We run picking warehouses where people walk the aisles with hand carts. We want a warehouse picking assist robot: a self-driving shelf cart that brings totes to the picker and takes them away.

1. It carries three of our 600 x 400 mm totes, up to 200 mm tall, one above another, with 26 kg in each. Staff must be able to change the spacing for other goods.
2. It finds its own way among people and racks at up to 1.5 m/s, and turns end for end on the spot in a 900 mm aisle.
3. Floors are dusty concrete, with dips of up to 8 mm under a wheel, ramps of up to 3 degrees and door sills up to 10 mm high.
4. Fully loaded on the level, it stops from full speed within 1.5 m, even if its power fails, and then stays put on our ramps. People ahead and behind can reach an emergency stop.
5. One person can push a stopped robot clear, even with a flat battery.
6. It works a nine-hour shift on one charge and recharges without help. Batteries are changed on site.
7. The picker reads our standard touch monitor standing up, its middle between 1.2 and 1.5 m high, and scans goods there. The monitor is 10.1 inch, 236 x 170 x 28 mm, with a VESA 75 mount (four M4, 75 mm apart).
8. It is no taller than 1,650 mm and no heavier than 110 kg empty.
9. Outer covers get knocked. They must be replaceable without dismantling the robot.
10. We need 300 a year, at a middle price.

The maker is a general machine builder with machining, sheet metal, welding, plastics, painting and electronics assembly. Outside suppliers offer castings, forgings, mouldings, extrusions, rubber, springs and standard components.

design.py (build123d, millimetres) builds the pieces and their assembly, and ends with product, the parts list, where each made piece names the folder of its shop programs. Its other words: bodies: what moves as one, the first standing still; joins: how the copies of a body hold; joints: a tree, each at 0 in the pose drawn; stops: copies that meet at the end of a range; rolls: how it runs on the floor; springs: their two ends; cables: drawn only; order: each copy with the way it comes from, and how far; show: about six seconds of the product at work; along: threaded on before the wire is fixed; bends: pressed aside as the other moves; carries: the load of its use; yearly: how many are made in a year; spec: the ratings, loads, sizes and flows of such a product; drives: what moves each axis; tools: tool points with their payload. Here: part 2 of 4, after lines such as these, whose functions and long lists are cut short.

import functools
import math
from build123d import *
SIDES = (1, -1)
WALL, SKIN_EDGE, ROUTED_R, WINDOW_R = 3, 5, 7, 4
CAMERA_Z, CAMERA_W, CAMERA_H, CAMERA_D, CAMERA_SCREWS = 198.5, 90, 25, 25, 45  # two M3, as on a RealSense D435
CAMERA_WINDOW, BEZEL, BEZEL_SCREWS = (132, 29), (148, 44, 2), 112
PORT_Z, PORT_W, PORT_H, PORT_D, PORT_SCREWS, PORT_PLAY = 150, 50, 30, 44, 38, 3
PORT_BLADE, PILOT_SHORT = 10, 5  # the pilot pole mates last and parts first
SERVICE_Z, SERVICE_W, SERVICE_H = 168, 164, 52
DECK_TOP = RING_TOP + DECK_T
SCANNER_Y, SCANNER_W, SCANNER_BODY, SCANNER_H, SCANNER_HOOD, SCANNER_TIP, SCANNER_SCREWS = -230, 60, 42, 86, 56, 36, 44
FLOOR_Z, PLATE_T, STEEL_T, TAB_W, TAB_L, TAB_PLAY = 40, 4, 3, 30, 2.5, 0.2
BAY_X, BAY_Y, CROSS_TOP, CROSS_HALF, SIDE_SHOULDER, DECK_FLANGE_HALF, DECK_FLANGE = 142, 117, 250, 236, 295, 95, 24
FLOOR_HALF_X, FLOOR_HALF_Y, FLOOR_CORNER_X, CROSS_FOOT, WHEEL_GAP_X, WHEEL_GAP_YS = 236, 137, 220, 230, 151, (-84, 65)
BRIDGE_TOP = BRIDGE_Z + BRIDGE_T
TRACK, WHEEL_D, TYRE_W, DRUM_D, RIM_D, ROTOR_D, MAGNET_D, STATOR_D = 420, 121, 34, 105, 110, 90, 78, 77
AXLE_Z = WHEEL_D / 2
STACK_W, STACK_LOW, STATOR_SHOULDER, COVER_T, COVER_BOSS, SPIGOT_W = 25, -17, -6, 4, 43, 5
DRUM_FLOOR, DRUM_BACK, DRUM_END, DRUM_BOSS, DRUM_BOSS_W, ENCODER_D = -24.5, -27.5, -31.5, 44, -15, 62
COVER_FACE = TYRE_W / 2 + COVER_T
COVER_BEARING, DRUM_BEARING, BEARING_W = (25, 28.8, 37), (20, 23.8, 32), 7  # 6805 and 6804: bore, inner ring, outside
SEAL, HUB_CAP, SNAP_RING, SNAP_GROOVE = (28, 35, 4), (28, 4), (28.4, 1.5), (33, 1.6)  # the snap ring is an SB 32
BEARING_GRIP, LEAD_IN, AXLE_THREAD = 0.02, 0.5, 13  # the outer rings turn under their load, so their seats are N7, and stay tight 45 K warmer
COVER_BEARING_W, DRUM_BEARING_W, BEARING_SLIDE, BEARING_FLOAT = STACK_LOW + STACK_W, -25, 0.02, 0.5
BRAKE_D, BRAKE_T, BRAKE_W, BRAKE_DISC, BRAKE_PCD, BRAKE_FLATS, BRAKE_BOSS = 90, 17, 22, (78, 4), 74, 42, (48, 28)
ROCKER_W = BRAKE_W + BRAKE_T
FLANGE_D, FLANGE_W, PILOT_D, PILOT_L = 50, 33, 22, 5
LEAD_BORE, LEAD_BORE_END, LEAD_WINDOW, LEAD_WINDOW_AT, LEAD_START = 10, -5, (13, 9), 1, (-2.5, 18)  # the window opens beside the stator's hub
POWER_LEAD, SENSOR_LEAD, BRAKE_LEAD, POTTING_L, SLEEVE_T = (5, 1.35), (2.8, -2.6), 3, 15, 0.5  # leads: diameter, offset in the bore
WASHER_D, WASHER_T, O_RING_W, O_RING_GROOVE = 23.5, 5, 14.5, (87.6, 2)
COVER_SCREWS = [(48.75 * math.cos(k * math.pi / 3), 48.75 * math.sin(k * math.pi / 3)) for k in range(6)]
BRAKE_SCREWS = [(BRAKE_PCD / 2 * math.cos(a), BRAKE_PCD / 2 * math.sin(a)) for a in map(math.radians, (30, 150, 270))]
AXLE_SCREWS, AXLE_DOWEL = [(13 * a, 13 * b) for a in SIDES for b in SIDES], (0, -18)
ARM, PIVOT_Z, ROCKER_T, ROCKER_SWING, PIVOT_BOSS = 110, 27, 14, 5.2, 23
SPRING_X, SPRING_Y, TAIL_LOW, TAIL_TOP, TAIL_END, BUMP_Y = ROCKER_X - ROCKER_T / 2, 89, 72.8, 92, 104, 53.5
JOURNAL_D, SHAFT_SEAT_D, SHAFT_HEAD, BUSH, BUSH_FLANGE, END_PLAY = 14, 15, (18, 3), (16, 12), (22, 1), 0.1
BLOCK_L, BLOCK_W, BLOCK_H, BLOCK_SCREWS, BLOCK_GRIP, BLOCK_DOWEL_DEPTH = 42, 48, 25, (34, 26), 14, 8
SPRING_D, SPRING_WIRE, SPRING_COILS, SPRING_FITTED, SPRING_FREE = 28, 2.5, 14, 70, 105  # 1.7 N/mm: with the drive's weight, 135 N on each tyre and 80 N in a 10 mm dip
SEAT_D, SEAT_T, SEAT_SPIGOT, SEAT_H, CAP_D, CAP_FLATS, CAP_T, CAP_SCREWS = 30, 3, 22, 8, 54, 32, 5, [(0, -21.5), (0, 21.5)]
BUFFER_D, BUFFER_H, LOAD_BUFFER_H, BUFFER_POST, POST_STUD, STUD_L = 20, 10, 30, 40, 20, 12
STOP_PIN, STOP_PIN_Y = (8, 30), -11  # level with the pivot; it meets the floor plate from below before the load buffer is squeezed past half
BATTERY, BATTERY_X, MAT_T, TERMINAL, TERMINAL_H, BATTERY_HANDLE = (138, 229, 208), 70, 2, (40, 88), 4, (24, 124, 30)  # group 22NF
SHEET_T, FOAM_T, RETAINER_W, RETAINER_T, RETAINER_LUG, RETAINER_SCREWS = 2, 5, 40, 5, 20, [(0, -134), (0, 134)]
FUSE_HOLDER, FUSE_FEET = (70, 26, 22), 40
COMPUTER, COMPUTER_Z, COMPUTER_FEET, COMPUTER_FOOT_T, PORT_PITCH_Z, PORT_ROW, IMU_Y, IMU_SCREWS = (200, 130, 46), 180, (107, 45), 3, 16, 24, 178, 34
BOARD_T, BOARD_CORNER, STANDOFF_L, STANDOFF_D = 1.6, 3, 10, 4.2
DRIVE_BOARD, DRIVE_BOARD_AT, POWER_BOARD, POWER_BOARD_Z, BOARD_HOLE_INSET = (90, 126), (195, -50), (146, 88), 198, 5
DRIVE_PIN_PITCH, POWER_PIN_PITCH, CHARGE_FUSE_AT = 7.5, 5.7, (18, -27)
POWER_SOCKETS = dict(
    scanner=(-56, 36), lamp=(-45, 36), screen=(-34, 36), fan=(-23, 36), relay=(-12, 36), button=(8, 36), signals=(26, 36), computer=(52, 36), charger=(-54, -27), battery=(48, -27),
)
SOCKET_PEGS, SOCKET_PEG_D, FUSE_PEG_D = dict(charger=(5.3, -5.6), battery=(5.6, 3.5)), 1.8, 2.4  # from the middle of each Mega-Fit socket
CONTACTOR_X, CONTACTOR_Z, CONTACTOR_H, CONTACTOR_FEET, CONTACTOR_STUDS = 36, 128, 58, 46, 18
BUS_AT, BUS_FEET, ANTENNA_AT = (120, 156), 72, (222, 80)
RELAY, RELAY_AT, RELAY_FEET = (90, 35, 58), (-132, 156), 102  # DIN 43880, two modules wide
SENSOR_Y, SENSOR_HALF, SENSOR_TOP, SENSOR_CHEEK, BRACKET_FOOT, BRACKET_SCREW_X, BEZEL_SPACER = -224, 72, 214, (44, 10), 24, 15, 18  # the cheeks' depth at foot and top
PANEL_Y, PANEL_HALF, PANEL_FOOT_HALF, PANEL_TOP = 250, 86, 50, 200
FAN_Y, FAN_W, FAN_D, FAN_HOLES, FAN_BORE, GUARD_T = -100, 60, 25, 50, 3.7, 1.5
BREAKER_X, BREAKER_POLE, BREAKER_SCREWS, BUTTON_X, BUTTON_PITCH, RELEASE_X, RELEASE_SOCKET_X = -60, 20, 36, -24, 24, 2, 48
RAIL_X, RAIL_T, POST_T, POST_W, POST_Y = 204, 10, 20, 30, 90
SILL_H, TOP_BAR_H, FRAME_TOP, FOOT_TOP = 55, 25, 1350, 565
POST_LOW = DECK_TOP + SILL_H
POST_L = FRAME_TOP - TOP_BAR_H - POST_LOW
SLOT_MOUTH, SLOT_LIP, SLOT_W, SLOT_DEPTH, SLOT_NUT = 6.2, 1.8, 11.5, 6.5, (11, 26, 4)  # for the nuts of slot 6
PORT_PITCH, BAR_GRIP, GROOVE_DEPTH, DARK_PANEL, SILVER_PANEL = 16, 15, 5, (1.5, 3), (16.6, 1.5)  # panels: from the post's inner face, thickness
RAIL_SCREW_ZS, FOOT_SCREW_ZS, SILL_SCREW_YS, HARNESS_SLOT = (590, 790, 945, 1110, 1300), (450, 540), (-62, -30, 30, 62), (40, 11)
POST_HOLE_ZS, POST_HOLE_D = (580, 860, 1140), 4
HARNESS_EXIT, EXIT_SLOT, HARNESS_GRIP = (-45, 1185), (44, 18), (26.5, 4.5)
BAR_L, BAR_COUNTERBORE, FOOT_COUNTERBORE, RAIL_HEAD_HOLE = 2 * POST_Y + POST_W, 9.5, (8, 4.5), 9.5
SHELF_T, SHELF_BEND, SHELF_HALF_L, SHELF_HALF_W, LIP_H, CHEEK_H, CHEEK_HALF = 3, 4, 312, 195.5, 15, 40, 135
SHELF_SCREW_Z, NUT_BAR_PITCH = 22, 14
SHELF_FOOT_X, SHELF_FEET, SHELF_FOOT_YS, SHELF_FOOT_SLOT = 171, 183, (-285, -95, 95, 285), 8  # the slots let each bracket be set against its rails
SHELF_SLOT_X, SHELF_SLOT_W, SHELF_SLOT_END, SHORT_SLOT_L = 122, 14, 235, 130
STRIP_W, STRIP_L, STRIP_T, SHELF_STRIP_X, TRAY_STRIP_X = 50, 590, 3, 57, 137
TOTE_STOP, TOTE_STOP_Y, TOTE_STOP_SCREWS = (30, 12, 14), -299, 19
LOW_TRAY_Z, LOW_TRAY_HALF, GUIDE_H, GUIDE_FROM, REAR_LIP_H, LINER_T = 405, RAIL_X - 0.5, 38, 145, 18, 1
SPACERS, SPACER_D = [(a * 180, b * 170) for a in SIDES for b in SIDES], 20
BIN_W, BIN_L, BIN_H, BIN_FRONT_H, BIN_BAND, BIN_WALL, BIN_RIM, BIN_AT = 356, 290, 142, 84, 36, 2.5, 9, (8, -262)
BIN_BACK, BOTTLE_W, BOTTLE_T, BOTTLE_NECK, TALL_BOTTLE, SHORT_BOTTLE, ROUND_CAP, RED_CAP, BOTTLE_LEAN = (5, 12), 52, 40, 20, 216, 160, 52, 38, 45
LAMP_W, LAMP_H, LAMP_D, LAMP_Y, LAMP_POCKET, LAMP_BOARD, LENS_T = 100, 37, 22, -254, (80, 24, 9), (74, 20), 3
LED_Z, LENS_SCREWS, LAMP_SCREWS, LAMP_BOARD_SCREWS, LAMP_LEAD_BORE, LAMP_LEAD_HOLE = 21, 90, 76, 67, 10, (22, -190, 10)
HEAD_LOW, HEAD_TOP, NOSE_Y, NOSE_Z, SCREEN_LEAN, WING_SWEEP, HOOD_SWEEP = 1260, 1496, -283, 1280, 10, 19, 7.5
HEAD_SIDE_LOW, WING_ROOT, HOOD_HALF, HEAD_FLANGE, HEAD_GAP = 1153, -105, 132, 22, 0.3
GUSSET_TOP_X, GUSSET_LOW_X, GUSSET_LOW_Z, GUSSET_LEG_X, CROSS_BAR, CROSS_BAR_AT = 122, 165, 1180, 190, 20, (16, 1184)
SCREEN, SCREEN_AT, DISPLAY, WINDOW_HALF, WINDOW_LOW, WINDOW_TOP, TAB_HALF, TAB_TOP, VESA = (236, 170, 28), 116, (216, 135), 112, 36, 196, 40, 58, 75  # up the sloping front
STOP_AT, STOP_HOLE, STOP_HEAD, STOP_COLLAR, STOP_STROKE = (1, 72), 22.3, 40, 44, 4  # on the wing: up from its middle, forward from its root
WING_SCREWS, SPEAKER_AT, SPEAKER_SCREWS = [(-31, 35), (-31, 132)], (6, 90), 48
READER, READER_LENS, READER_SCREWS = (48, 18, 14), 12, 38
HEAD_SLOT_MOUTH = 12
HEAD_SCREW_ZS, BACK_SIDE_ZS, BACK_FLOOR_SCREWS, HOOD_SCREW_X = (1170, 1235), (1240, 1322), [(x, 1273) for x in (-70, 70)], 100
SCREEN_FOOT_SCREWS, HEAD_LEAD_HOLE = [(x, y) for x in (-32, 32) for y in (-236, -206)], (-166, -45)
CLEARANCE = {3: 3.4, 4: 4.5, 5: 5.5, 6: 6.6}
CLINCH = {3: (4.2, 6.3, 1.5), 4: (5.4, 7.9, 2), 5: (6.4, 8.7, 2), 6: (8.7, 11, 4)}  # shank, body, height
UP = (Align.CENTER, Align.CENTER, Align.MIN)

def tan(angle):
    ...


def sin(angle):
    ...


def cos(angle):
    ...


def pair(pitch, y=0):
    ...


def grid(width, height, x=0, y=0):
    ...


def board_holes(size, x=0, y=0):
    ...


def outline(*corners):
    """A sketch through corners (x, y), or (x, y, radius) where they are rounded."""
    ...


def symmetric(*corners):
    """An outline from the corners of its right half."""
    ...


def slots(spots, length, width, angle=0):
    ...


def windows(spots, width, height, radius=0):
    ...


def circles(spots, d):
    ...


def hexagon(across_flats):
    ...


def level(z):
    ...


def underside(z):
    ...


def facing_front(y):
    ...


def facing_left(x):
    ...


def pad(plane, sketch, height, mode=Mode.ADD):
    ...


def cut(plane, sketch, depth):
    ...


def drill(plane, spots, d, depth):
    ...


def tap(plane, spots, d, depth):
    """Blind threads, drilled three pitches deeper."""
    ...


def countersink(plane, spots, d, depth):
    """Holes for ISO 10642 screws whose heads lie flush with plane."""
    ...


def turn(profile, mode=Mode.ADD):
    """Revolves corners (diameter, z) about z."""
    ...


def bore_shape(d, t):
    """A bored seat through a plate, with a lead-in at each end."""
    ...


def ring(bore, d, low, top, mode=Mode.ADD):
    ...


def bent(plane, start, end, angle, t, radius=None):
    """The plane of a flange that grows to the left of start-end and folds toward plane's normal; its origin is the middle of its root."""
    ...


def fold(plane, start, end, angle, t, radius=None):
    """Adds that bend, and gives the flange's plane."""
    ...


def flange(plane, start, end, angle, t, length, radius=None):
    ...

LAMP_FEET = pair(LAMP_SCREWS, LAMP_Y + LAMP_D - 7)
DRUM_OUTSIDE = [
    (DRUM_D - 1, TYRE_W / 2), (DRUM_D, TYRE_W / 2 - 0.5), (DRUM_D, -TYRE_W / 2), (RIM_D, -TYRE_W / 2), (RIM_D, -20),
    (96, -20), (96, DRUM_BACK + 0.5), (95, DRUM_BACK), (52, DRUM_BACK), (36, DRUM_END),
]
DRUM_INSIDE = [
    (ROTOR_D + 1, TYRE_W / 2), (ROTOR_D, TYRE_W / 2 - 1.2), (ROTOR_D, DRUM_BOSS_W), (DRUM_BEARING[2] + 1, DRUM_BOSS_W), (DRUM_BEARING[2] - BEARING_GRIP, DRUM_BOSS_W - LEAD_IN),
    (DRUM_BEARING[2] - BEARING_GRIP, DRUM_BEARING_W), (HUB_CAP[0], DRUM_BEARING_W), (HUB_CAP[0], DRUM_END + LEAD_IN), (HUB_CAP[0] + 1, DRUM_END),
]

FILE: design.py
DRUM_POCKETS = [(DRUM_BOSS - 0.05, ROTOR_D, STACK_LOW), (DRUM_BOSS - 0.05, ROTOR_D - 4, DRUM_FLOOR)]  # round the boss that centres the encoder's ring: inside, outside, floor
SNAP_W = DRUM_BEARING_W + BEARING_W


def make_hub_drum():
    with BuildPart() as p:
        turn([*DRUM_OUTSIDE, *reversed(DRUM_INSIDE)])
        for inside, outside, floor in DRUM_POCKETS:
            ring(inside, outside, floor, DRUM_BOSS_W, Mode.SUBTRACT)
        drill(level(SNAP_W), [(0, 0)], *SNAP_GROOVE)
        tap(level(TYRE_W / 2), COVER_SCREWS, 3, -8)
    return p.part


def make_snap_ring():
    bore, t = SNAP_RING
    with BuildPart() as p:
        ring(bore, SNAP_GROOVE[0], 0, t)
        cut(Plane.XY, windows([(bore / 2, 0)], 8, 7), t)
    return p.part


def make_hub_cap():
    d, t = HUB_CAP
    with BuildPart() as p:
        turn([(0, 0), (d, 0), (d, t - 0.5), (d - 1, t), (d - 3, t), (d - 3, 0.8), (0, 0.8)])
    return p.part


COVER_OUTSIDE = [
    (COVER_BOSS - 1, COVER_BEARING_W), (COVER_BOSS, COVER_BEARING_W + 0.5), (COVER_BOSS, TYRE_W / 2 - SPIGOT_W), (ROTOR_D - 1, TYRE_W / 2 - SPIGOT_W), (ROTOR_D - 0.04, TYRE_W / 2 - SPIGOT_W + 0.5),
    (ROTOR_D - 0.04, TYRE_W / 2), (RIM_D, TYRE_W / 2), (RIM_D, COVER_FACE - 0.5), (RIM_D - 1, COVER_FACE), (BRAKE_BOSS[0], COVER_FACE), (BRAKE_BOSS[0], BRAKE_BOSS[1] - 1), (BRAKE_FLATS - 1, BRAKE_BOSS[1]),
]
COVER_INSIDE = [
    (COVER_BEARING[2] + 1, COVER_BEARING_W), (COVER_BEARING[2] - BEARING_GRIP, COVER_BEARING_W + LEAD_IN), (COVER_BEARING[2] - BEARING_GRIP, COVER_BEARING_W + BEARING_W),
    (SEAL[1], COVER_BEARING_W + BEARING_W), (SEAL[1], BRAKE_BOSS[1] - 0.5), (SEAL[1] + 1, BRAKE_BOSS[1]),
]


def make_hub_cover():
    """Its boss has six flats for the brake's disc."""
    root, width = O_RING_GROOVE
    with BuildPart() as p:
        turn([*COVER_OUTSIDE, *reversed(COVER_INSIDE)])
        ring(root, ROTOR_D + 2, O_RING_W - width / 2, O_RING_W + width / 2, Mode.SUBTRACT)
        cut(level(COVER_FACE), circles([(0, 0)], BRAKE_D).cut(hexagon(BRAKE_FLATS - 0.1)), BRAKE_BOSS[1] - COVER_FACE)
        countersink(level(COVER_FACE), COVER_SCREWS, 3, -COVER_T)
    return p.part


def make_brake():
    """Coil, springs and armature in one body, which is centred on the axle's flange; they are left undrawn"""
    room, low, top = BRAKE_DISC[0] + 1, BRAKE_BOSS[1] - BRAKE_DISC[1] - 0.1, BRAKE_BOSS[1] + 0.1
    with BuildPart() as p:
        turn([(FLANGE_D + 2, BRAKE_W), (BRAKE_D, BRAKE_W), (BRAKE_D, ROCKER_W), (FLANGE_D + 1, ROCKER_W), (FLANGE_D, ROCKER_W - LEAD_IN), (FLANGE_D, top), (room, top), (room, low), (FLANGE_D + 2, low)])
        drill(level(ROCKER_W), BRAKE_SCREWS, 4, -8)
    return p.part


def make_brake_disc():
    with BuildPart() as p:
        pad(level(BRAKE_BOSS[1]), circles([(0, 0)], BRAKE_DISC[0]), -BRAKE_DISC[1])
        pad(level(BRAKE_BOSS[1]), circles([(0, 0)], FLANGE_D + 1), BRAKE_W - BRAKE_BOSS[1])
        cut(level(BRAKE_W), hexagon(BRAKE_FLATS), BRAKE_T)
    return p.part


def make_tyre():
    with BuildPart() as p:
        turn([(DRUM_D + 0.05, -TYRE_W / 2), (WHEEL_D, -TYRE_W / 2, 4), (WHEEL_D, TYRE_W / 2, 4), (DRUM_D + 0.05, TYRE_W / 2)])
    return p.part


def make_end_washer():
    with BuildPart() as p:
        ring(CLEARANCE[6], WASHER_D, 0, WASHER_T)
        countersink(level(WASHER_T), [(0, 0)], 6, -WASHER_T)
    return p.part


def make_ring(bore, d, width):
    """A washer, a spacer, a bearing's ring or a shaft seal; balls, shields and lips are left out"""
    with BuildPart() as p:
        ring(bore, d, 0, width)
    return p.part


def make_o_ring():
    with BuildPart() as p:
        Torus(O_RING_GROOVE[0] / 2 + 0.55, 0.75)
    return p.part


def make_spring_pin():
    with BuildPart() as p:
        turn([(2.4, 0), (3.3, 0), (4, 0.7), (4, 11.3), (3.3, 12), (2.4, 12)])
        cut(Plane.XY, windows([(2, 0)], 4, 0.3), 12)
    return p.part


def make_lead_potting():
    """Seals the axle's bore and grips both leads."""
    with BuildPart() as p:
        pad(Plane.XY, circles([(0, 0)], LEAD_BORE - 0.04), POTTING_L)
        for d, beside in (POWER_LEAD, SENSOR_LEAD):
            drill(Plane.XY, [(beside, 0)], d, POTTING_L)
    return p.part


PIVOT = (-ARM, PIVOT_Z - AXLE_Z)


def rocker_outline():
    """About the axle, with the pivot low ahead, its neck under the floor plate, and the spring's tail behind."""
    low, top, boss = TAIL_LOW - AXLE_Z, TAIL_TOP - AXLE_Z, PIVOT_BOSS / 2
    nose, belly = -ARM - boss, PIVOT[1] - boss
    return outline(
        (nose, belly, boss - 0.5), (14, belly, 20), (60, low, 20), (TAIL_END, low, 3), (TAIL_END, top, 3), (-36, top, 12),
        (WHEEL_GAP_YS[0] + 10, PIVOT[1] + boss - 2.5, 20), (nose, PIVOT[1] + boss + 0.5, boss - 0.5),
    )


def make_rocker():
    with BuildPart() as p:
        pad(Plane.XY, rocker_outline(), ROCKER_T)
        add(Pos(*PIVOT) * bore_shape(SHAFT_SEAT_D, ROCKER_T), mode=Mode.SUBTRACT)
        add(bore_shape(PILOT_D, ROCKER_T), mode=Mode.SUBTRACT)
        drill(Plane.XY, AXLE_SCREWS, CLEARANCE[5], ROCKER_T)
        drill(Plane.XY, BRAKE_SCREWS, CLEARANCE[4], ROCKER_T)
        drill(Plane.XY, [AXLE_DOWEL], 4, ROCKER_T)
        drill(Plane.XY, [(STOP_PIN_Y, PIVOT[1])], STOP_PIN[0], ROCKER_T)
        drill(facing_front(TAIL_TOP - AXLE_Z), [(SPRING_Y, ROCKER_T / 2)], 6, TAIL_TOP - TAIL_LOW)
    return p.part


def make_stop_pin():
    with BuildPart() as p:
        Cylinder(STOP_PIN[0] / 2, STOP_PIN[1], align=UP)
        chamfer(p.edges().filter_by(GeomType.CIRCLE), 0.8)
    return p.part


SHAFT_END = ROCKER_T + BLOCK_L + 2 * (END_PLAY + BUSH_FLANGE[1])
SHAFT_PROFILE = [
    (JOURNAL_D - 1, SHAFT_END), (JOURNAL_D - 0.04, SHAFT_END - 0.5), (JOURNAL_D - 0.04, ROCKER_T), (SHAFT_SEAT_D + 0.04, ROCKER_T - 1.5),
    (SHAFT_SEAT_D + 0.04, 0), (SHAFT_HEAD[0], 0), (SHAFT_HEAD[0], -SHAFT_HEAD[1]),
]


def make_pivot_shaft():
    """Carries the overhung wheel. Its bar is bought hardened and tempered (1.4021 +QT800), and runs bare in the bushes."""
    with BuildPart() as p:
        turn([(0, SHAFT_END), *SHAFT_PROFILE, (0, -SHAFT_HEAD[1])])
        tap(level(SHAFT_END), [(0, 0)], 6, -AXLE_THREAD)
    return p.part


def make_pivot_bush():
    (d, length), (flange_d, t) = BUSH, BUSH_FLANGE
    with BuildPart() as p:
        turn([(JOURNAL_D, t), (flange_d, t), (flange_d, 0), (d, 0), (d, t - length), (JOURNAL_D, t - length)])
    return p.part


BLOCK_TOP = FLOOR_Z - PIVOT_Z


def make_pivot_block():
    """Both bushes sit in one bore; two dowels square it to the floor plate."""
    foot, screws = facing_front(BLOCK_TOP), grid(*BLOCK_SCREWS, 0, BLOCK_L / 2)
    with BuildPart() as p:
        pad(foot, windows([(0, BLOCK_L / 2)], BLOCK_W, BLOCK_L, 3), BLOCK_H)
        add(bore_shape(BUSH[0], BLOCK_L), mode=Mode.SUBTRACT)
        drill(foot, screws, CLEARANCE[5], BLOCK_H)
        drill(foot.offset(BLOCK_GRIP), screws, BAR_COUNTERBORE, BLOCK_H)
        drill(foot, pair(BLOCK_SCREWS[0], BLOCK_L / 2), 4, BLOCK_DOWEL_DEPTH)
    return p.part


SEAT_PROFILE = [(SEAT_SPIGOT - 2, SEAT_H), (SEAT_SPIGOT, SEAT_H - 1), (SEAT_SPIGOT, SEAT_T), (SEAT_D, SEAT_T), (SEAT_D, 0)]
CAP_NOSE = PLATE_T + SEAT_H
CAP_PROFILE = [
    (SEAT_SPIGOT - 2, -CAP_NOSE), (SEAT_SPIGOT, 1 - CAP_NOSE), (SEAT_SPIGOT, -PLATE_T - SEAT_T), (SEAT_D - 1, -PLATE_T - SEAT_T), (SEAT_D, 0.5 - PLATE_T - SEAT_T), (SEAT_D, 0), (CAP_D, 0), (CAP_D, CAP_T),
]


def make_spring_seat():
    with BuildPart() as p:
        turn([(0, SEAT_H), *SEAT_PROFILE, (0, 0)])
        countersink(level(SEAT_H), [(0, 0)], 6, -SEAT_H)
    return p.part


def make_spring_cap():
    with BuildPart() as p:
        turn([(0, -CAP_NOSE), *CAP_PROFILE, (0, CAP_T)])
        cut(Plane.XY, windows(pair(CAP_FLATS + CAP_D), CAP_D, CAP_D), CAP_T)
        drill(Plane.XY, CAP_SCREWS, CLEARANCE[5], CAP_T)
    return p.part


def make_spring():
    """The coil as its envelope"""
    return make_ring(SPRING_D - 2 * SPRING_WIRE, SPRING_D, SPRING_FITTED)


def make_buffer(height):
    with BuildPart() as p:
        turn([(0, -STUD_L), (6, -STUD_L), (6, 0), (BUFFER_D, 0), (BUFFER_D, height, 1), (0, height)])
    return p.part


def make_hex_spacer(flats, d, length, stud, depth):
    """Tapped at z = 0, with a stud at its far end."""
    with BuildPart() as p:
        pad(Plane.XY, hexagon(flats), length)
        pad(level(length), circles([(0, 0)], d), stud)
        drill(Plane.XY, [(0, 0)], d, depth)
    return p.part


# Supply and electronics

BREAKER_FEET = [(BREAKER_X, SERVICE_Z + s * BREAKER_SCREWS / 2) for s in SIDES]
BUTTONS = [(BUTTON_X, SERVICE_Z + s * BUTTON_PITCH / 2) for s in SIDES]  # power, reset
RELEASE_SPOTS = [*((RELEASE_X, z) for _, z in BUTTONS), (RELEASE_SOCKET_X, SERVICE_Z)]  # the brakes' key switch, its fuse, the hand pack's socket
FUSE_SCREWS = [(0, y - TERMINAL[1]) for y, _ in pair(FUSE_FEET)]
BEZEL_SPOTS = pair(BEZEL_SCREWS, CAMERA_Z)


def make_battery():
    terminals, (width, length, height) = [(TERMINAL[0], s * TERMINAL[1]) for s in SIDES], BATTERY_HANDLE
    handle = facing_left(-width / 2)
    with BuildPart() as p:
        pad(Plane.XY, windows([(0, 0)], BATTERY[0] - 2, BATTERY[1] - 2, 5), BATTERY[2])
        pad(level(BATTERY[2]), windows([(0, 0)], *BATTERY[:2], 6), -22)
        pad(handle, symmetric((length / 2, BATTERY[2]), (length / 2, BATTERY[2] + height, 14)), width)
        cut(handle, symmetric((length / 2 - 6, BATTERY[2]), (length / 2 - 6, BATTERY[2] + height - 6, 8)), width)
        pad(level(BATTERY[2]), circles(terminals, 16), TERMINAL_H)
        drill(level(BATTERY[2] + TERMINAL_H), terminals, 6, -12)
    return p.part


def make_terminal_cover():
    """Grips the screw's head, and covers pole and lug."""
    with BuildPart() as p:
        turn([(0, -TERMINAL_H), (22, -TERMINAL_H), (22, 10, 2), (0, 10)])
        pad(facing_left(0), symmetric((6.5, -TERMINAL_H), (6.5, 10, 4)), 28)
        drill(level(2), [(0, 0)], 18, -2 - TERMINAL_H)
        drill(level(2), [(0, 0)], 9.7, 5.5)
        cut(facing_left(8), symmetric((4.8, -TERMINAL_H), (4.8, 8.3, 3)), 20)
    return p.part


def make_fuse_holder():
    with BuildPart() as p:
        pad(Plane.XY, windows([(0, 0)], *FUSE_HOLDER[:2], 4), FUSE_HOLDER[2])
        pad(Plane.XY, slots([(0, 0)], FUSE_FEET + 12, 14, 90), 3)
        drill(Plane.XY, [(y, x) for x, y in pair(FUSE_FEET)], CLEARANCE[4], 3)
    return p.part


def make_cable_lug():
    with BuildPart() as p:
        pad(Plane.XY, outline((-6, -6, 5), (12, -4), (12, 4), (-6, 6, 5)), 1.5)
        pad(facing_left(10), circles([(0, 4)], 8), 12)
        drill(Plane.XY, [(0, 0)], 6.4, 1.5)
    return p.part


def make_battery_mat():
    with BuildPart() as p:
        pad(Plane.XY, windows([(0, 0)], 2 * BAY_X - 12, 2 * BAY_Y - 12, 8), MAT_T)
    return p.part


def make_battery_pad():
    with BuildPart() as p:
        pad(Plane.XY, windows([(0, 0)], RETAINER_W - 4, BATTERY[1] - 10, 4), FOAM_T)
    return p.part


def make_battery_retainer():
    """A bar over the seam between both batteries, far from their poles."""
    with BuildPart() as p:
        pad(Plane.XY, windows([(0, 0)], RETAINER_W, 2 * (BAY_Y + 2 * STEEL_T + RETAINER_LUG), 4), RETAINER_T)
        drill(Plane.XY, RETAINER_SCREWS, CLEARANCE[5], RETAINER_T)
        drill(Plane.XY, FUSE_SCREWS, 4, RETAINER_T)
    return p.part


def make_computer():
    """Hangs with its fins upright, and has its ports in both ends."""
    width, length, height = COMPUTER
    with BuildPart() as p:
        Box(width, length, height, align=UP)
        pad(Plane.XY, windows([(0, 0)], 2 * COMPUTER_FEET[0] + 14, length - 20, 4), COMPUTER_FOOT_T)
        cut(level(height), windows([(12 * k, 0) for k in range(-7, 8)], 7, length), -8)
        for s in SIDES:
            cut(facing_left(s * width / 2), windows([(PORT_PITCH_Z * k, PORT_ROW) for k in range(-3, 4)], 12, 14), -s * 1)
        drill(Plane.XY, grid(2 * COMPUTER_FEET[0], 2 * COMPUTER_FEET[1]), CLEARANCE[4], COMPUTER_FOOT_T)
    return p.part


def make_inertial_sensor():
    with BuildPart() as p:
        pad(Plane.XY, windows([(0, 0)], IMU_SCREWS + 8, 22, 3), 2)
        pad(Plane.XY, windows([(0, 0)], 26, 22, 2), 11)
        drill(Plane.XY, pair(IMU_SCREWS), CLEARANCE[3], 2)
    return p.part


def make_board(size, holes):
    with BuildPart() as p:
        pad(Plane.XY, windows([(0, 0)], *size, BOARD_CORNER), BOARD_T)
        drill(Plane.XY, holes, 3.2, BOARD_T)
    return p.part


def make_drive_board():
    return make_board(DRIVE_BOARD, board_holes(DRIVE_BOARD))


def make_power_board():
    with BuildPart() as p:
        add(make_board(POWER_BOARD, board_holes(POWER_BOARD)))
        drill(Plane.XY, [CHARGE_FUSE_AT], FUSE_PEG_D, BOARD_T)
        drill(Plane.XY, [(POWER_SOCKETS[name][0] + x, POWER_SOCKETS[name][1] + y) for name, (x, y) in SOCKET_PEGS.items()], SOCKET_PEG_D, BOARD_T)
    return p.part


def make_lamp_board():
    return make_board(LAMP_BOARD, pair(LAMP_BOARD_SCREWS))


def make_contactor():
    feet = [(y, x) for x, y in pair(CONTACTOR_FEET)]
    with BuildPart() as p:
        pad(Plane.XY, slots([(0, 0)], CONTACTOR_FEET + 12, 22, 90), 4)
        turn([(0, 0), (40, 0), (40, CONTACTOR_H, 3), (0, CONTACTOR_H)])
        pad(level(CONTACTOR_H), circles(pair(CONTACTOR_STUDS), 11), 10)
        drill(Plane.XY, feet, CLEARANCE[4], 4)
        drill(level(4), feet, 9, CONTACTOR_H)
    return p.part


def make_bus_bar():
    with BuildPart() as p:
        pad(Plane.XY, windows([(0, 0)], BUS_FEET + 12, 22, 4), 5)
        pad(Plane.XY, windows([(0, 0)], 60, 22), 14)
        pad(level(14), circles(pair(15) + pair(45), 11), 10)
        drill(Plane.XY, pair(BUS_FEET), CLEARANCE[3], 5)
    return p.part


def make_safety_relay():
    with BuildPart() as p:
        pad(Plane.XY, windows([(0, 0)], RELAY_FEET + 12, 20, 4), 5)
        pad(Plane.XY, windows([(0, 0)], *RELAY[:2], 1), 44)
        pad(Plane.XY, windows([(0, 0)], 45, RELAY[1], 1), RELAY[2])
        drill(Plane.XY, pair(RELAY_FEET), CLEARANCE[3], 5)
    return p.part


def make_antenna():
    with BuildPart() as p:
        turn([(0, -STUD_L), (6, -STUD_L), (6, 0), (20, 0), (20, 14), (12, 22), (9, 110, 3), (0, 110)])
    return p.part


UPRIGHT_ROOT = BRIDGE_TOP + 2 * STEEL_T


def upright(half, shape):
    """An angle bracket that stands on a caster bridge; its face is y = 0 and its foot points to +y. Gives the plane of shape, which rises from the bend."""
    base, toe = level(BRIDGE_TOP), 2 * STEEL_T + BRACKET_FOOT
    pad(base, symmetric((half, 2 * STEEL_T), (half, toe, 4)), STEEL_T)
    face = fold(base, (half, 2 * STEEL_T), (-half, 2 * STEEL_T), 90, STEEL_T)
    pad(face, shape, STEEL_T)
    drill(base, pair(2 * BRACKET_SCREW_X, toe - BRACKET_FOOT / 2), CLINCH[5][0], STEEL_T)
    return face


def make_sensor_bracket():
    """Two cheeks, folded back, stand on the bridge and prop it against a bump or a hard docking."""
    height, (foot, top) = SENSOR_TOP - UPRIGHT_ROOT, SENSOR_CHEEK
    with BuildPart() as p:
        face = upright(SENSOR_HALF, symmetric((SENSOR_HALF, 0), (SENSOR_HALF, height)))
        for s in SIDES:
            cheek = fold(face, *[(s * SENSOR_HALF, height), (s * SENSOR_HALF, STEEL_T)][::s], 90, STEEL_T)
            high, low = -s * (height - STEEL_T) / 2, s * (height - STEEL_T) / 2
            sole = low + s * 3 * STEEL_T
            pad(cheek, outline((high, 0), (low, 0), (sole, 3 * STEEL_T), (sole, foot, 3), (high, top, 3)), STEEL_T)
        drill(Plane.XZ, pair(CAMERA_SCREWS, CAMERA_Z), CLEARANCE[3], -STEEL_T)
        drill(Plane.XZ, pair(PORT_SCREWS, PORT_Z), CLEARANCE[4], -STEEL_T)
        drill(Plane.XZ, [(0, PORT_Z), (0, CAMERA_Z)], 18, -STEEL_T)
        drill(Plane.XZ, BEZEL_SPOTS, CLINCH[4][0], -STEEL_T)
    return p.part


def make_service_panel():
    flipped = lambda spots: [(-x, z) for x, z in spots]
    with BuildPart() as p:
        upright(PANEL_FOOT_HALF, symmetric((PANEL_FOOT_HALF, 0), (PANEL_FOOT_HALF, 12, 5), (PANEL_HALF, 26, 5), (PANEL_HALF, PANEL_TOP - UPRIGHT_ROOT, 3)))
        drill(Plane.XZ, flipped(BREAKER_FEET), CLEARANCE[3], -STEEL_T)
        cut(Plane.XZ, windows(flipped([(BREAKER_X, SERVICE_Z)]), BREAKER_POLE + 11, 24, 2), -STEEL_T)
        drill(Plane.XZ, flipped(BUTTONS + RELEASE_SPOTS), 16.2, -STEEL_T)
    return p.part


def make_fan():
    with BuildPart() as p:
        pad(Plane.XY, windows([(0, 0)], FAN_W, FAN_W, 4), FAN_D)
        drill(Plane.XY, [(0, 0)], FAN_W - 3, FAN_D)
        pad(level(1), circles([(0, 0)], 26), FAN_D - 2)
        with Locations(*(Rot(0, 0, k * 360 / 7) * Pos(20.5, 0, FAN_D / 2) * Rot(50, 0, 0) for k in range(7))):
            Box(17, 14, 1)
        drill(Plane.XY, grid(FAN_HOLES, FAN_HOLES), FAN_BORE, FAN_D)
    return p.part


def make_fan_guard():
    with BuildPart() as p:
        for d in range(17, FAN_W, 10):
            ring(d - 2 * GUARD_T, d, 0, GUARD_T)
        for angle in (45, -45):
            pad(Plane.XY, slots([(0, 0)], FAN_HOLES / sin(45), 2, angle), GUARD_T)
        pad(Plane.XY, circles(grid(FAN_HOLES, FAN_HOLES), 8), GUARD_T)
        drill(Plane.XY, grid(FAN_HOLES, FAN_HOLES), FAN_BORE, GUARD_T)
    return p.part


def make_grommet(hole, t, bore):
    """Split to go over its leads, which it grips; the slit is left out"""
    with BuildPart() as p:
        turn([(bore, -2), (hole - 1, -2), (hole + 1.2, -0.4), (hole + 1.2, 0), (hole, 0), (hole, t), (hole + 3, t), (hole + 3, t + 1.5, 1), (bore, t + 1.5)])
    return p.part


def make_oval_grommet():
    """Grips the mast's five cables side by side."""
    oval = lambda more: slots([(0, 0)], EXIT_SLOT[0] + more, EXIT_SLOT[1] + more)
    with BuildPart() as p:
        pad(Plane.XY, oval(0), SHEET_T)
        pad(level(SHEET_T), oval(3), 1.5)
        extrude(underside(0) * oval(1.2), amount=2, taper=28)
        cut(level(-2), slots([(0, 0)], *HARNESS_GRIP), SHEET_T + 3.5)
    return p.part


def make_breaker():
    with BuildPart() as p:
        pad(Plane.XY, windows([(0, 0)], 2 * BREAKER_POLE, 48, 1), -44)
        pad(facing_left(-BREAKER_POLE / 2 - 4), outline((-11.5, 0), (11.5, 0), (11.5, 9), (0, 5.5), (-11.5, 5.5)), BREAKER_POLE + 8)
        drill(Plane.XY, [(y, x) for x, y in pair(BREAKER_SCREWS)], 3, -7)
    return p.part


def make_push_button():
    with BuildPart() as p:
        turn([(0, -30), (13, -30), (13, -20), (16, -20), (16, 0), (19, 0), (18, 2), (13, 2), (13, 1.5), (0, 1.5)])
    return p.part


def make_slotted_insert(height, slot):
    """A key switch, whose key the staff keep, or a fuse holder with a coin slot in its cap."""
    with BuildPart() as p:
        turn([(0, -30), (13, -30), (13, -20), (16, -20), (16, 0), (19, 0), (18, 2), (13, 2), (13, height), (0, height)])
        cut(level(height), windows([(0, 0)], *slot[:2]), -slot[2])
    return p.part


def make_release_socket():
    """Takes the hand pack that lifts the brakes when the batteries are flat."""
    with BuildPart() as p:
        turn([(0, -30), (13, -30), (13, -20), (16, -20), (16, 0), (19, 0), (19, 3), (0, 3)])
        drill(level(3), [(0, 0)], 11, -12)
        pad(level(-9), circles(pair(5), 2), 8)
    return p.part


def make_panel_nut(thread, flats):
    with BuildPart() as p:
        pad(Plane.XY, hexagon(flats), 4)
        drill(Plane.XY, [(0, 0)], thread, 4)
    return p.part


# Sensors, lamp and stop buttons


def make_scanner():
    with BuildPart() as p:
        pad(Plane.XY, windows([(0, 0)], SCANNER_W, SCANNER_W, 8), -SCANNER_BODY)
        turn([(0, -SCANNER_BODY), (SCANNER_HOOD, -SCANNER_BODY), (SCANNER_HOOD - 2, -SCANNER_BODY - 8), (SCANNER_TIP, -SCANNER_H, 4), (0, -SCANNER_H)])
        pad(facing_front(SCANNER_W / 2), circles([(0, -22)], 15), -14)  # M12 socket
        drill(Plane.XY, grid(SCANNER_SCREWS, SCANNER_SCREWS), 3, -6)
    return p.part


def make_depth_camera():
    with BuildPart() as p:
        pad(Plane.XY, slots([(0, 0)], CAMERA_W, CAMERA_H), CAMERA_D)
        cut(level(CAMERA_D), slots([(0, 0)], CAMERA_W - 6, CAMERA_H - 6), -1.5)
        drill(Plane.XY, pair(CAMERA_SCREWS), 3, 5)
    return p.part


def make_camera_glass():
    with BuildPart() as p:
        pad(level(CAMERA_D - 1.5), slots([(0, 0)], CAMERA_W - 6, CAMERA_H - 6), 1.5)
        drill(level(CAMERA_D), [(x, 0) for x in (-32, -17, 12, 32)], 9, -0.7)
    return p.part


def make_camera_bezel():
    """Closes the skirt's window round the camera."""
    with BuildPart() as p:
        pad(Plane.XY, windows([(0, 0)], *BEZEL[:2], WINDOW_R), BEZEL[2])
        cut(Plane.XY, slots([(0, 0)], CAMERA_W + 1, CAMERA_H + 1), BEZEL[2])
        drill(Plane.XY, pair(BEZEL_SCREWS), CLEARANCE[4], BEZEL[2])
    return p.part


def make_charge_port():
    with BuildPart() as p:
        pad(Plane.XY, windows([(0, 0)], PORT_W, PORT_H, WINDOW_R), PORT_D)
        cut(level(PORT_D), windows([(0, 0)], PORT_W - 8, PORT_H - 8, 2), -14)
        pad(level(PORT_D - 14), windows(pair(22), 10, 3), PORT_BLADE)
        pad(level(PORT_D - 14), circles([(0, 0)], 3), PORT_BLADE - PILOT_SHORT)
        drill(Plane.XY, pair(PORT_SCREWS), 4, 11)
    return p.part


def make_lamp_housing():
    """Its face is z = 0, and it stands on y = 0."""
    with BuildPart() as p:
        pad(Plane.XY, symmetric((LAMP_W / 2, 0), (LAMP_W / 2, LAMP_H, 5)), -LAMP_D)
        cut(Plane.XY, windows([(0, LED_Z)], *LAMP_POCKET[:2], WINDOW_R), -LAMP_POCKET[2])
        drill(Plane.XY, [(0, LED_Z)], LAMP_LEAD_BORE, -LAMP_D)
        drill(Plane.XY, pair(LENS_SCREWS, LED_Z) + pair(LAMP_BOARD_SCREWS, LED_Z), 3, -LAMP_D)
        tap(Plane.XZ, pair(LAMP_SCREWS, LAMP_Y - LAMP_FEET[0][1]), 4, -12)
    return p.part


def make_lamp_lens():
    with BuildPart() as p:
        pad(Plane.XY, symmetric((LAMP_W / 2, 3, 2), (LAMP_W / 2, LAMP_H, 5)), LENS_T)
        drill(Plane.XY, pair(LENS_SCREWS, LED_Z), CLEARANCE[3], LENS_T)
    return p.part


def make_stop_body():
    with BuildPart() as p:
        turn([(0, -42), (20, -42), (20, -14), (22, -14), (22, 0), (STOP_COLLAR, 0), (STOP_COLLAR, 2), (30, 3), (29, 10), (16.1, 10), (16.1, -2), (0, -2)])
    return p.part


def make_stop_head():
    with BuildPart() as p:
        turn([(0, STOP_STROKE - 2), (16, STOP_STROKE - 2), (16, 15), (STOP_HEAD - 6, 15), (STOP_HEAD, 18), (STOP_HEAD, 26, 4), (16, 28), (0, 28)])
    return p.part


# Frame


def tee_slot(x, way):
    """A slot for nuts that opens at x and goes in by way."""
    mouth = [(x, SLOT_MOUTH / 2), (x + way * SLOT_LIP, SLOT_MOUTH / 2), (x + way * SLOT_LIP, SLOT_W / 2), (x + way * SLOT_DEPTH, SLOT_W / 2)]
    return outline(*mouth, *((u, -v) for u, v in reversed(mouth)))


def post_section():
    slot = tee_slot(POST_T, -1)
    with BuildSketch() as s:
        RectangleRounded(POST_T, POST_W, 0.6, align=(Align.MIN, Align.CENTER))
        add(slot, mode=Mode.SUBTRACT)
        with Locations((7.75, 0)):
            RectangleRounded(7.5, 7, 1, mode=Mode.SUBTRACT)
        with Locations(*((POST_T / 2, side * PORT_PITCH / 2) for side in SIDES)):
            Circle(2.1, mode=Mode.SUBTRACT)
        for inset, t in (DARK_PANEL, SILVER_PANEL):
            with Locations(*((inset + t / 2, side * POST_W / 2) for side in SIDES)):
                Rectangle(t + 0.3, 2 * GROOVE_DEPTH, mode=Mode.SUBTRACT)
    return s.sketch


def make_post():
    ports = [(POST_T / 2, y) for y, _ in pair(PORT_PITCH)]
    with BuildPart() as p:
        pad(Plane.XY, post_section(), POST_L)
        drill(Plane.XY, ports, 5, 18)
        drill(level(POST_L), ports, 5, -18)
        drill(Plane.YZ, [(0, z - POST_LOW) for z in FOOT_SCREW_ZS + RAIL_SCREW_ZS + HEAD_SCREW_ZS], 4, 4)
        for s in SIDES:
            drill(facing_front(s * POST_W / 2), [(POST_T / 2, z - POST_LOW) for z in POST_HOLE_ZS], POST_HOLE_D, s * (POST_W - PORT_PITCH) / 2)
    return p.part


def rail_section():
    slot = tee_slot(0, 1)
    with BuildSketch() as s:
        RectangleRounded(RAIL_T, POST_W, 0.6, align=(Align.MIN, Align.CENTER))
        add(slot, mode=Mode.SUBTRACT)
        with Locations(*((RAIL_T / 2, side * 10.4) for side in SIDES)):
            RectangleRounded(6, 5.2, 1, mode=Mode.SUBTRACT)
    return s.sketch

def make_rail():
    """Its screws lie flush with the slot's floor, so that the nuts slide from end to end."""
    screws = [(0, z - FOOT_TOP) for z in RAIL_SCREW_ZS]
    with BuildPart() as p:
        pad(Plane.XY, rail_section(), FRAME_TOP - FOOT_TOP)
        drill(Plane.YZ, screws, RAIL_HEAD_HOLE, SLOT_LIP)
        countersink(facing_left(SLOT_DEPTH), screws, 4, RAIL_T - SLOT_DEPTH)
        drill(facing_left(SLOT_DEPTH), [(0, z - FOOT_TOP) for z in HEAD_SCREW_ZS], CLEARANCE[4], RAIL_T - SLOT_DEPTH)
    return p.part


def edge_strip_section():
    half = [(2.5, 6), (1.8, 9), (0, 9), (0, SLOT_MOUTH / 2 - 0.15), (-SLOT_LIP - 0.1, SLOT_MOUTH / 2 - 0.15), (-SLOT_LIP - 0.1, 4.5), (-SLOT_LIP - 1.6, 3.5)]
    return outline(*half, *((x, -y) for x, y in reversed(half)))


def make_edge_strip():
    with BuildPart() as p:
        pad(Plane.XY, edge_strip_section(), POST_L - 0.2)
    return p.part


POST_PORTS = [(x + s * POST_Y, 0) for s in SIDES for x, _ in pair(PORT_PITCH)]


def tie_bar(height):
    """A bar along x that the posts' ends bear on at z = 0."""
    pad(Plane.XY, windows([(0, 0)], BAR_L, POST_T), height)
    drill(Plane.XY, POST_PORTS, CLEARANCE[5], height)
    drill(level(BAR_GRIP), POST_PORTS, BAR_COUNTERBORE, height - BAR_GRIP)


def make_sill():
    with BuildPart() as p:
        tie_bar(SILL_H)
        cut(Plane.XY, slots([(0, 0)], *HARNESS_SLOT), SILL_H)
        tap(level(SILL_H), [(x, 0) for x in SILL_SCREW_YS], 6, -16)
    return p.part


def make_top_bar():
    with BuildPart() as p:
        tie_bar(TOP_BAR_H)
    return p.part


def make_foot_bar():
    screws = [(0, z - DECK_TOP) for z in FOOT_SCREW_ZS]
    with BuildPart() as p:
        Box(RAIL_T, POST_W, FOOT_TOP - DECK_TOP, align=(Align.MIN, Align.CENTER, Align.MIN))
        drill(Plane.YZ, screws, CLEARANCE[4], RAIL_T)
        drill(Plane.YZ, screws, *FOOT_COUNTERBORE)
        tap(Plane.XY, [(RAIL_T / 2, 0)], 5, 12)
    return p.part


def side_panel(t):
    pad(Plane.XY, windows([(0, POST_L / 2 - 0.25)], 2 * (POST_Y - POST_W / 2 + GROOVE_DEPTH - 0.3), POST_L - 0.5, 1), t)


def make_dark_panel():
    with BuildPart() as p:
        side_panel(DARK_PANEL[1])
        cut(Plane.XY, slots([(HARNESS_EXIT[0], HARNESS_EXIT[1] - POST_LOW - 4)], EXIT_SLOT[0], EXIT_SLOT[1] + 16), DARK_PANEL[1])
    return p.part


def make_silver_panel():
    with BuildPart() as p:
        side_panel(SILVER_PANEL[1])
    return p.part


NUT_BAR_HOLES = [(0, v) for v, _ in pair(NUT_BAR_PITCH)]


def make_nut_bar():
    """Its sprung ball bears on the slot's floor, so that it stays where it is pushed."""
    width, length, t = SLOT_NUT
    with BuildPart() as p:
        pad(Plane.XY, windows([(0, 0)], width, length), -t)
        pad(Plane.XY, windows([(0, 0)], SLOT_MOUTH - 0.2, length), 1.3)
        drill(level(-t), NUT_BAR_HOLES, 4, t + 1.3)
        with Locations((0, 0, SLOT_LIP - SLOT_DEPTH + 2)):
            Sphere(2)
    return p.part


# Shelves

TOTE_STOPS = [(x, TOTE_STOP_Y) for x in (-SHELF_SLOT_X, 0, SHELF_SLOT_X)]
TOTE_STOP_FEET = [(x + dx, y) for x, y in TOTE_STOPS for dx, _ in pair(TOTE_STOP_SCREWS)]
SHELF_ROOT = SHELF_T + SHELF_BEND
SHELF_FOOT_SCREWS = [(SHELF_FEET, y) for y in SHELF_FOOT_YS]
CHEEK_SCREWS = [(y, SHELF_SCREW_Z + v) for y in (-POST_Y, POST_Y) for _, v in NUT_BAR_HOLES]


def make_shelf():
    y = SHELF_HALF_L - SHELF_ROOT
    with BuildPart() as p:
        pad(Plane.XY, windows([(0, 0)], 2 * SHELF_HALF_W, 2 * y), SHELF_T)
        for s in SIDES:
            flange(Plane.XY, (-s * SHELF_HALF_W, s * y), (s * SHELF_HALF_W, s * y), 90, SHELF_T, LIP_H - SHELF_ROOT, SHELF_BEND)
            drill(Plane.XY, [(s * u, v) for u, v in SHELF_FOOT_SCREWS], CLINCH[4][0], SHELF_T)
        cut(Plane.XY, slots([(0, 0)], 2 * SHELF_SLOT_END, SHELF_SLOT_W, 90), SHELF_T)
        cut(Plane.XY, slots(grid(2 * SHELF_SLOT_X, 2 * SHELF_SLOT_END - SHORT_SLOT_L), SHORT_SLOT_L, SHELF_SLOT_W, 90), SHELF_T)
        drill(Plane.XY, TOTE_STOP_FEET, CLEARANCE[4], SHELF_T)
    return p.part


def make_shelf_bracket():
    """A trapezoid cheek, with a foot that the shelf lies on at z = 0."""
    base, x, y, root = level(-SHELF_T), RAIL_X - SHELF_ROOT, SHELF_HALF_L - SHELF_ROOT - 2, SHELF_BEND
    with BuildPart() as p:
        pad(base, outline((x, -y), (x, y), (SHELF_FOOT_X, y, 4), (SHELF_FOOT_X, -y, 4)), SHELF_T)
        cheek = fold(base, (x, y), (x, -y), 90, SHELF_T, SHELF_BEND)
        pad(cheek, symmetric((y, 0), (y, LIP_H - root, 3), (CHEEK_HALF, CHEEK_H - root, 30)), SHELF_T)
        cut(base, slots(SHELF_FOOT_SCREWS, SHELF_FOOT_SLOT, CLEARANCE[4]), SHELF_T)
        countersink(facing_left(RAIL_X - SHELF_T), CHEEK_SCREWS, 4, SHELF_T)
    return p.part


def make_low_tray():
    """Takes a 600 x 400 tote, and slides out between the posts."""
    x, y = LOW_TRAY_HALF - SHELF_ROOT, SHELF_HALF_L - SHELF_ROOT
    with BuildPart() as p:
        pad(Plane.XY, windows([(0, 0)], 2 * x, 2 * y), SHELF_T)
        for s in SIDES:
            flange(Plane.XY, (s * x, s * (y - 2)), (s * x, s * GUIDE_FROM), 90, SHELF_T, GUIDE_H - SHELF_ROOT, SHELF_BEND)
            flange(Plane.XY, (s * x, -s * GUIDE_FROM), (s * x, -s * (y - 2)), 90, SHELF_T, GUIDE_H - SHELF_ROOT, SHELF_BEND)
            flange(Plane.XY, (-s * (x - 2), s * y), (s * (x - 2), s * y), 90, SHELF_T, (REAR_LIP_H if s > 0 else LIP_H) - SHELF_ROOT, SHELF_BEND)
        drill(Plane.XY, SPACERS, CLEARANCE[5], SHELF_T)
    return p.part


def make_tray_liner():
    with BuildPart() as p:
        pad(Plane.XY, windows([(0, 0)], 2 * (LOW_TRAY_HALF - SHELF_ROOT - 2), STRIP_L + 4, 5), LINER_T)
        drill(Plane.XY, SPACERS, CLEARANCE[5], LINER_T)
    return p.part


def make_grip_strip():
    with BuildPart() as p:
        pad(Plane.XY, windows([(0, 0)], STRIP_W, STRIP_L - 40, 3), STRIP_T)
    return p.part


def make_tote_stop():
    width, depth, height = TOTE_STOP
    with BuildPart() as p:
        pad(Plane.XY, windows([(0, 0)], width, depth), height)
        drill(Plane.XY, pair(TOTE_STOP_SCREWS), 4, height)
    return p.part


def make_tray_spacer():
    height = LOW_TRAY_Z - DECK_TOP
    with BuildPart() as p:
        turn([(0, 0), (SPACER_D, 0), (SPACER_D, height), (0, height)])
        tap(Plane.XY, [(0, 0)], 5, 12)
        tap(level(height), [(0, 0)], 5, -12)
    return p.part


def make_bin():
    """An open-front storage bin; its label band is at y = 0."""
    half, slope = BIN_W / 2 - BIN_RIM, 44
    with BuildPart() as p:
        pad(facing_left(-half), outline((22, 0), (BIN_L - 6, 0), (BIN_L - 3, BIN_H), (slope, BIN_H), (3, BIN_FRONT_H), (3, BIN_BAND + 6), (18, BIN_BAND)), 2 * half)
        pad(facing_left(-BIN_W / 2), outline((0, BIN_BAND), (0, BIN_FRONT_H), (slope - 2, BIN_H), (BIN_L, BIN_H), (BIN_L, BIN_H - 9), (slope + 4, BIN_H - 9), (14, BIN_FRONT_H - 3), (14, BIN_BAND)), BIN_W)
        pad(facing_front(BIN_L), symmetric((132, BIN_H), (124, BIN_H + BIN_BACK[1], 3)), BIN_BACK[0])
        for s in SIDES:
            pad(facing_left(s * half), windows([(y, BIN_H / 2) for y in (slope + 20, BIN_L / 2 + 20, BIN_L - 12)], 3, BIN_H), s * (BIN_RIM - 2))
        room = outline((22 + BIN_WALL, BIN_WALL), (BIN_L - 6 - BIN_WALL, BIN_WALL), (BIN_L - 5, BIN_H), (BIN_L - 5, BIN_H + 20), (6, BIN_H + 20), (6, BIN_BAND + 8), (21, BIN_BAND + 2))
        cut(facing_left(BIN_WALL - half), room, 2 * (half - BIN_WALL))
        cut(Plane.XZ, windows([(0, (BIN_BAND + BIN_FRONT_H) / 2)], 62, 30, 2), -1)
    return p.part


def make_bottle(length):
    """The goods in the bin, as plain bottles"""
    with BuildPart() as p:
        pad(Plane.XY, windows([(0, 0)], BOTTLE_W, BOTTLE_T, 15), length)
        pad(level(length), circles([(0, 0)], BOTTLE_NECK), 15)
    return p.part


def make_bottle_cap(d):
    with BuildPart() as p:
        with Locations((0, 0, d / 2 - 4)):
            Sphere(d / 2)
        split(bisect_by=Plane.XY)
        drill(Plane.XY, [(0, 0)], BOTTLE_NECK, 15)
    return p.part


# Head

HEAD_ROOT = 2 * SHEET_T
SHOULDER_Z, ROOF_Z, CHIN = FRAME_TOP - SHEET_T, HEAD_TOP - SHEET_T, NOSE_Z - HEAD_LOW
FRONT = Plane((0, NOSE_Y, NOSE_Z), x_dir=(1, 0, 0), z_dir=(0, -cos(SCREEN_LEAN), sin(SCREEN_LEAN)))
CHIN_FACE = Plane((0, NOSE_Y + CHIN / 2, HEAD_LOW + CHIN / 2), x_dir=(1, 0, 0), z_dir=(0, -1, -1))
WING_BEND = (facing_left(RAIL_X - SHEET_T), (WING_ROOT, HEAD_LOW), (WING_ROOT, SHOULDER_Z), -WING_SWEEP, SHEET_T)
WING = bent(*WING_BEND)
HEAD_SCREWS = [(s * POST_Y, z) for s in SIDES for z in HEAD_SCREW_ZS]
BACK_SCREWS = [(CROSS_BAR_AT[0], z) for z in BACK_SIDE_ZS]
SCREEN_BACK = FRONT.offset(-SHEET_T - SCREEN[2])
VESA_SCREWS = grid(VESA, VESA, 0, SCREEN_AT)
SPEAKER_FEET = [(SPEAKER_AT[0], SPEAKER_AT[1] + v) for v, _ in pair(SPEAKER_SCREWS)]


def front_y(z):
    return NOSE_Y + (z - NOSE_Z) * tan(SCREEN_LEAN)


def wing_x(y):
    """The wing's inner face."""
    return WING.origin.X + (y - WING.origin.Y) * tan(WING_SWEEP)


def hood_x(y):
    """The inner face of the hood's side."""
    return HOOD_HALF + (y - front_y(SHOULDER_Z)) * tan(HOOD_SWEEP)


def seen_on(plane, *points):
    return [tuple(plane.to_local_coords(Vector(point)))[:2] for point in points]


HOOD_SCREWS = pair(2 * HOOD_SCREW_X, front_y(ROOF_Z) + 15) + pair(2 * HOOD_SCREW_X, -13) + pair(2 * SCREEN_FOOT_SCREWS[-1][0], front_y(ROOF_Z) + 47)


def make_head_front():
    """The head's floor, its chamfered chin and the frame of the screen, in one sheet."""
    base, setback = level(HEAD_LOW), lambda angle: HEAD_ROOT * tan(angle / 2)
    inside = lambda y: (wing_x(y) - HEAD_ROOT / cos(WING_SWEEP), y)
    toe, nose = inside(NOSE_Y + CHIN + setback(45)), wing_x(NOSE_Y) - HEAD_GAP
    knee = RAIL_X - SHEET_T - HEAD_ROOT
    chin_l = CHIN / sin(45) - setback(45) - setback(45 + SCREEN_LEAN)
    up = lambda z: (z - NOSE_Z) / cos(SCREEN_LEAN) - setback(45 + SCREEN_LEAN)
    top_half, top = hood_x(front_y(ROOF_Z)) - 3, up(ROOF_Z) - setback(90 - SCREEN_LEAN)
    with BuildPart() as p:
        pad(base, outline((0, toe[1]), toe, inside(WING_ROOT), (knee, WING_ROOT + 10), (knee, -HEAD_ROOT), (0, -HEAD_ROOT)), SHEET_T)
        flange(base, inside(WING_ROOT - 18), inside(toe[1] + 16), 90, SHEET_T, HEAD_FLANGE - HEAD_ROOT)
        drill(WING, WING_SCREWS, CLINCH[4][0], -SHEET_T)
        mirror(about=Plane.YZ)
        flange(base, (-HOOD_SCREW_X, -HEAD_ROOT), (HOOD_SCREW_X, -HEAD_ROOT), 90, SHEET_T, HEAD_FLANGE - HEAD_ROOT)
        chin = fold(base, toe, (-toe[0], toe[1]), 45, SHEET_T)
        pad(chin, symmetric((toe[0], 0), (nose, chin_l)), SHEET_T)
        frame = fold(chin, (-nose, chin_l), (nose, chin_l), 45 + SCREEN_LEAN, SHEET_T)
        shoulder = up(SHOULDER_Z - HEAD_GAP)
        pad(frame, symmetric((nose, 0), (wing_x(front_y(SHOULDER_Z)) - HEAD_GAP, shoulder), (HOOD_HALF - HEAD_GAP, shoulder), (hood_x(front_y(ROOF_Z)) - 1, top - 2), (top_half, top)), SHEET_T)
        flange(frame, (-top_half, top), (top_half, top), 90 - SCREEN_LEAN, SHEET_T, HEAD_FLANGE)
        cut(FRONT, symmetric((TAB_HALF, TAB_TOP, 2), (TAB_HALF, WINDOW_LOW, 1), (WINDOW_HALF, WINDOW_LOW, 2), (WINDOW_HALF, WINDOW_TOP, 2)), -SHEET_T)
        drill(CHIN_FACE, [(0, 0)], READER_LENS + 1, -SHEET_T)
        drill(CHIN_FACE, pair(READER_SCREWS), CLEARANCE[3], -SHEET_T)
        drill(base, SCREEN_FOOT_SCREWS, CLEARANCE[4], SHEET_T)
        cut(base, slots([HEAD_LEAD_HOLE], *EXIT_SLOT, 90), SHEET_T)
        drill(Plane.XZ, BACK_FLOOR_SCREWS, CLINCH[4][0], SHEET_T)
        drill(level(ROOF_Z), HOOD_SCREWS[:2], CLINCH[4][0], -SHEET_T)
    return p.part


def head_side():
    """The plate that is screwed to the rails, with its wing swept in toward the nose."""
    face, rear = WING_BEND[0], POST_Y + POST_W / 2
    pad(face, outline((WING_ROOT, HEAD_SIDE_LOW, 3), (rear, HEAD_SIDE_LOW, 3), (rear, HEAD_LOW, 10), (30, SHOULDER_Z, 10), (WING_ROOT, SHOULDER_Z)), SHEET_T)
    fold(*WING_BEND)
    edge = [(WING.origin.Y, HEAD_LOW), (WING.origin.Y, SHOULDER_Z), (front_y(SHOULDER_Z), SHOULDER_Z), (NOSE_Y, NOSE_Z), (NOSE_Y + CHIN, HEAD_LOW)]
    pad(WING, outline(*seen_on(WING, *((wing_x(y), y, z) for y, z in edge))), SHEET_T)
    drill(face, [CROSS_BAR_AT], CLEARANCE[5], SHEET_T)
    drill(face, HEAD_SCREWS + BACK_SCREWS, CLEARANCE[4], SHEET_T)
    # The lower holes are open, so that the head drops onto its four started screws
    slot = symmetric((HEAD_SLOT_MOUTH / 2, HEAD_SIDE_LOW), (CLEARANCE[4] / 2, HEAD_SIDE_LOW + 8), (CLEARANCE[4] / 2, HEAD_SCREW_ZS[0]))
    for y in (-POST_Y, POST_Y):
        cut(face, Pos(y, 0) * slot, SHEET_T)
    drill(WING, WING_SCREWS, CLEARANCE[4], SHEET_T)


def make_left_head_side():
    with BuildPart() as p:
        head_side()
        drill(WING, [STOP_AT], STOP_HOLE, SHEET_T)
    return p.part


def make_right_head_side():
    with BuildPart() as p:
        head_side()
        cut(WING, slots([(SPEAKER_AT[0], SPEAKER_AT[1] + 7 * k) for k in range(-2, 3)], 40, 3.5), SHEET_T)
        drill(WING, SPEAKER_FEET, CLEARANCE[3], SHEET_T)
        cut(WING_BEND[0], slots([HARNESS_EXIT], *EXIT_SLOT), SHEET_T)
        mirror(about=Plane.YZ, mode=Mode.REPLACE)
    return p.part
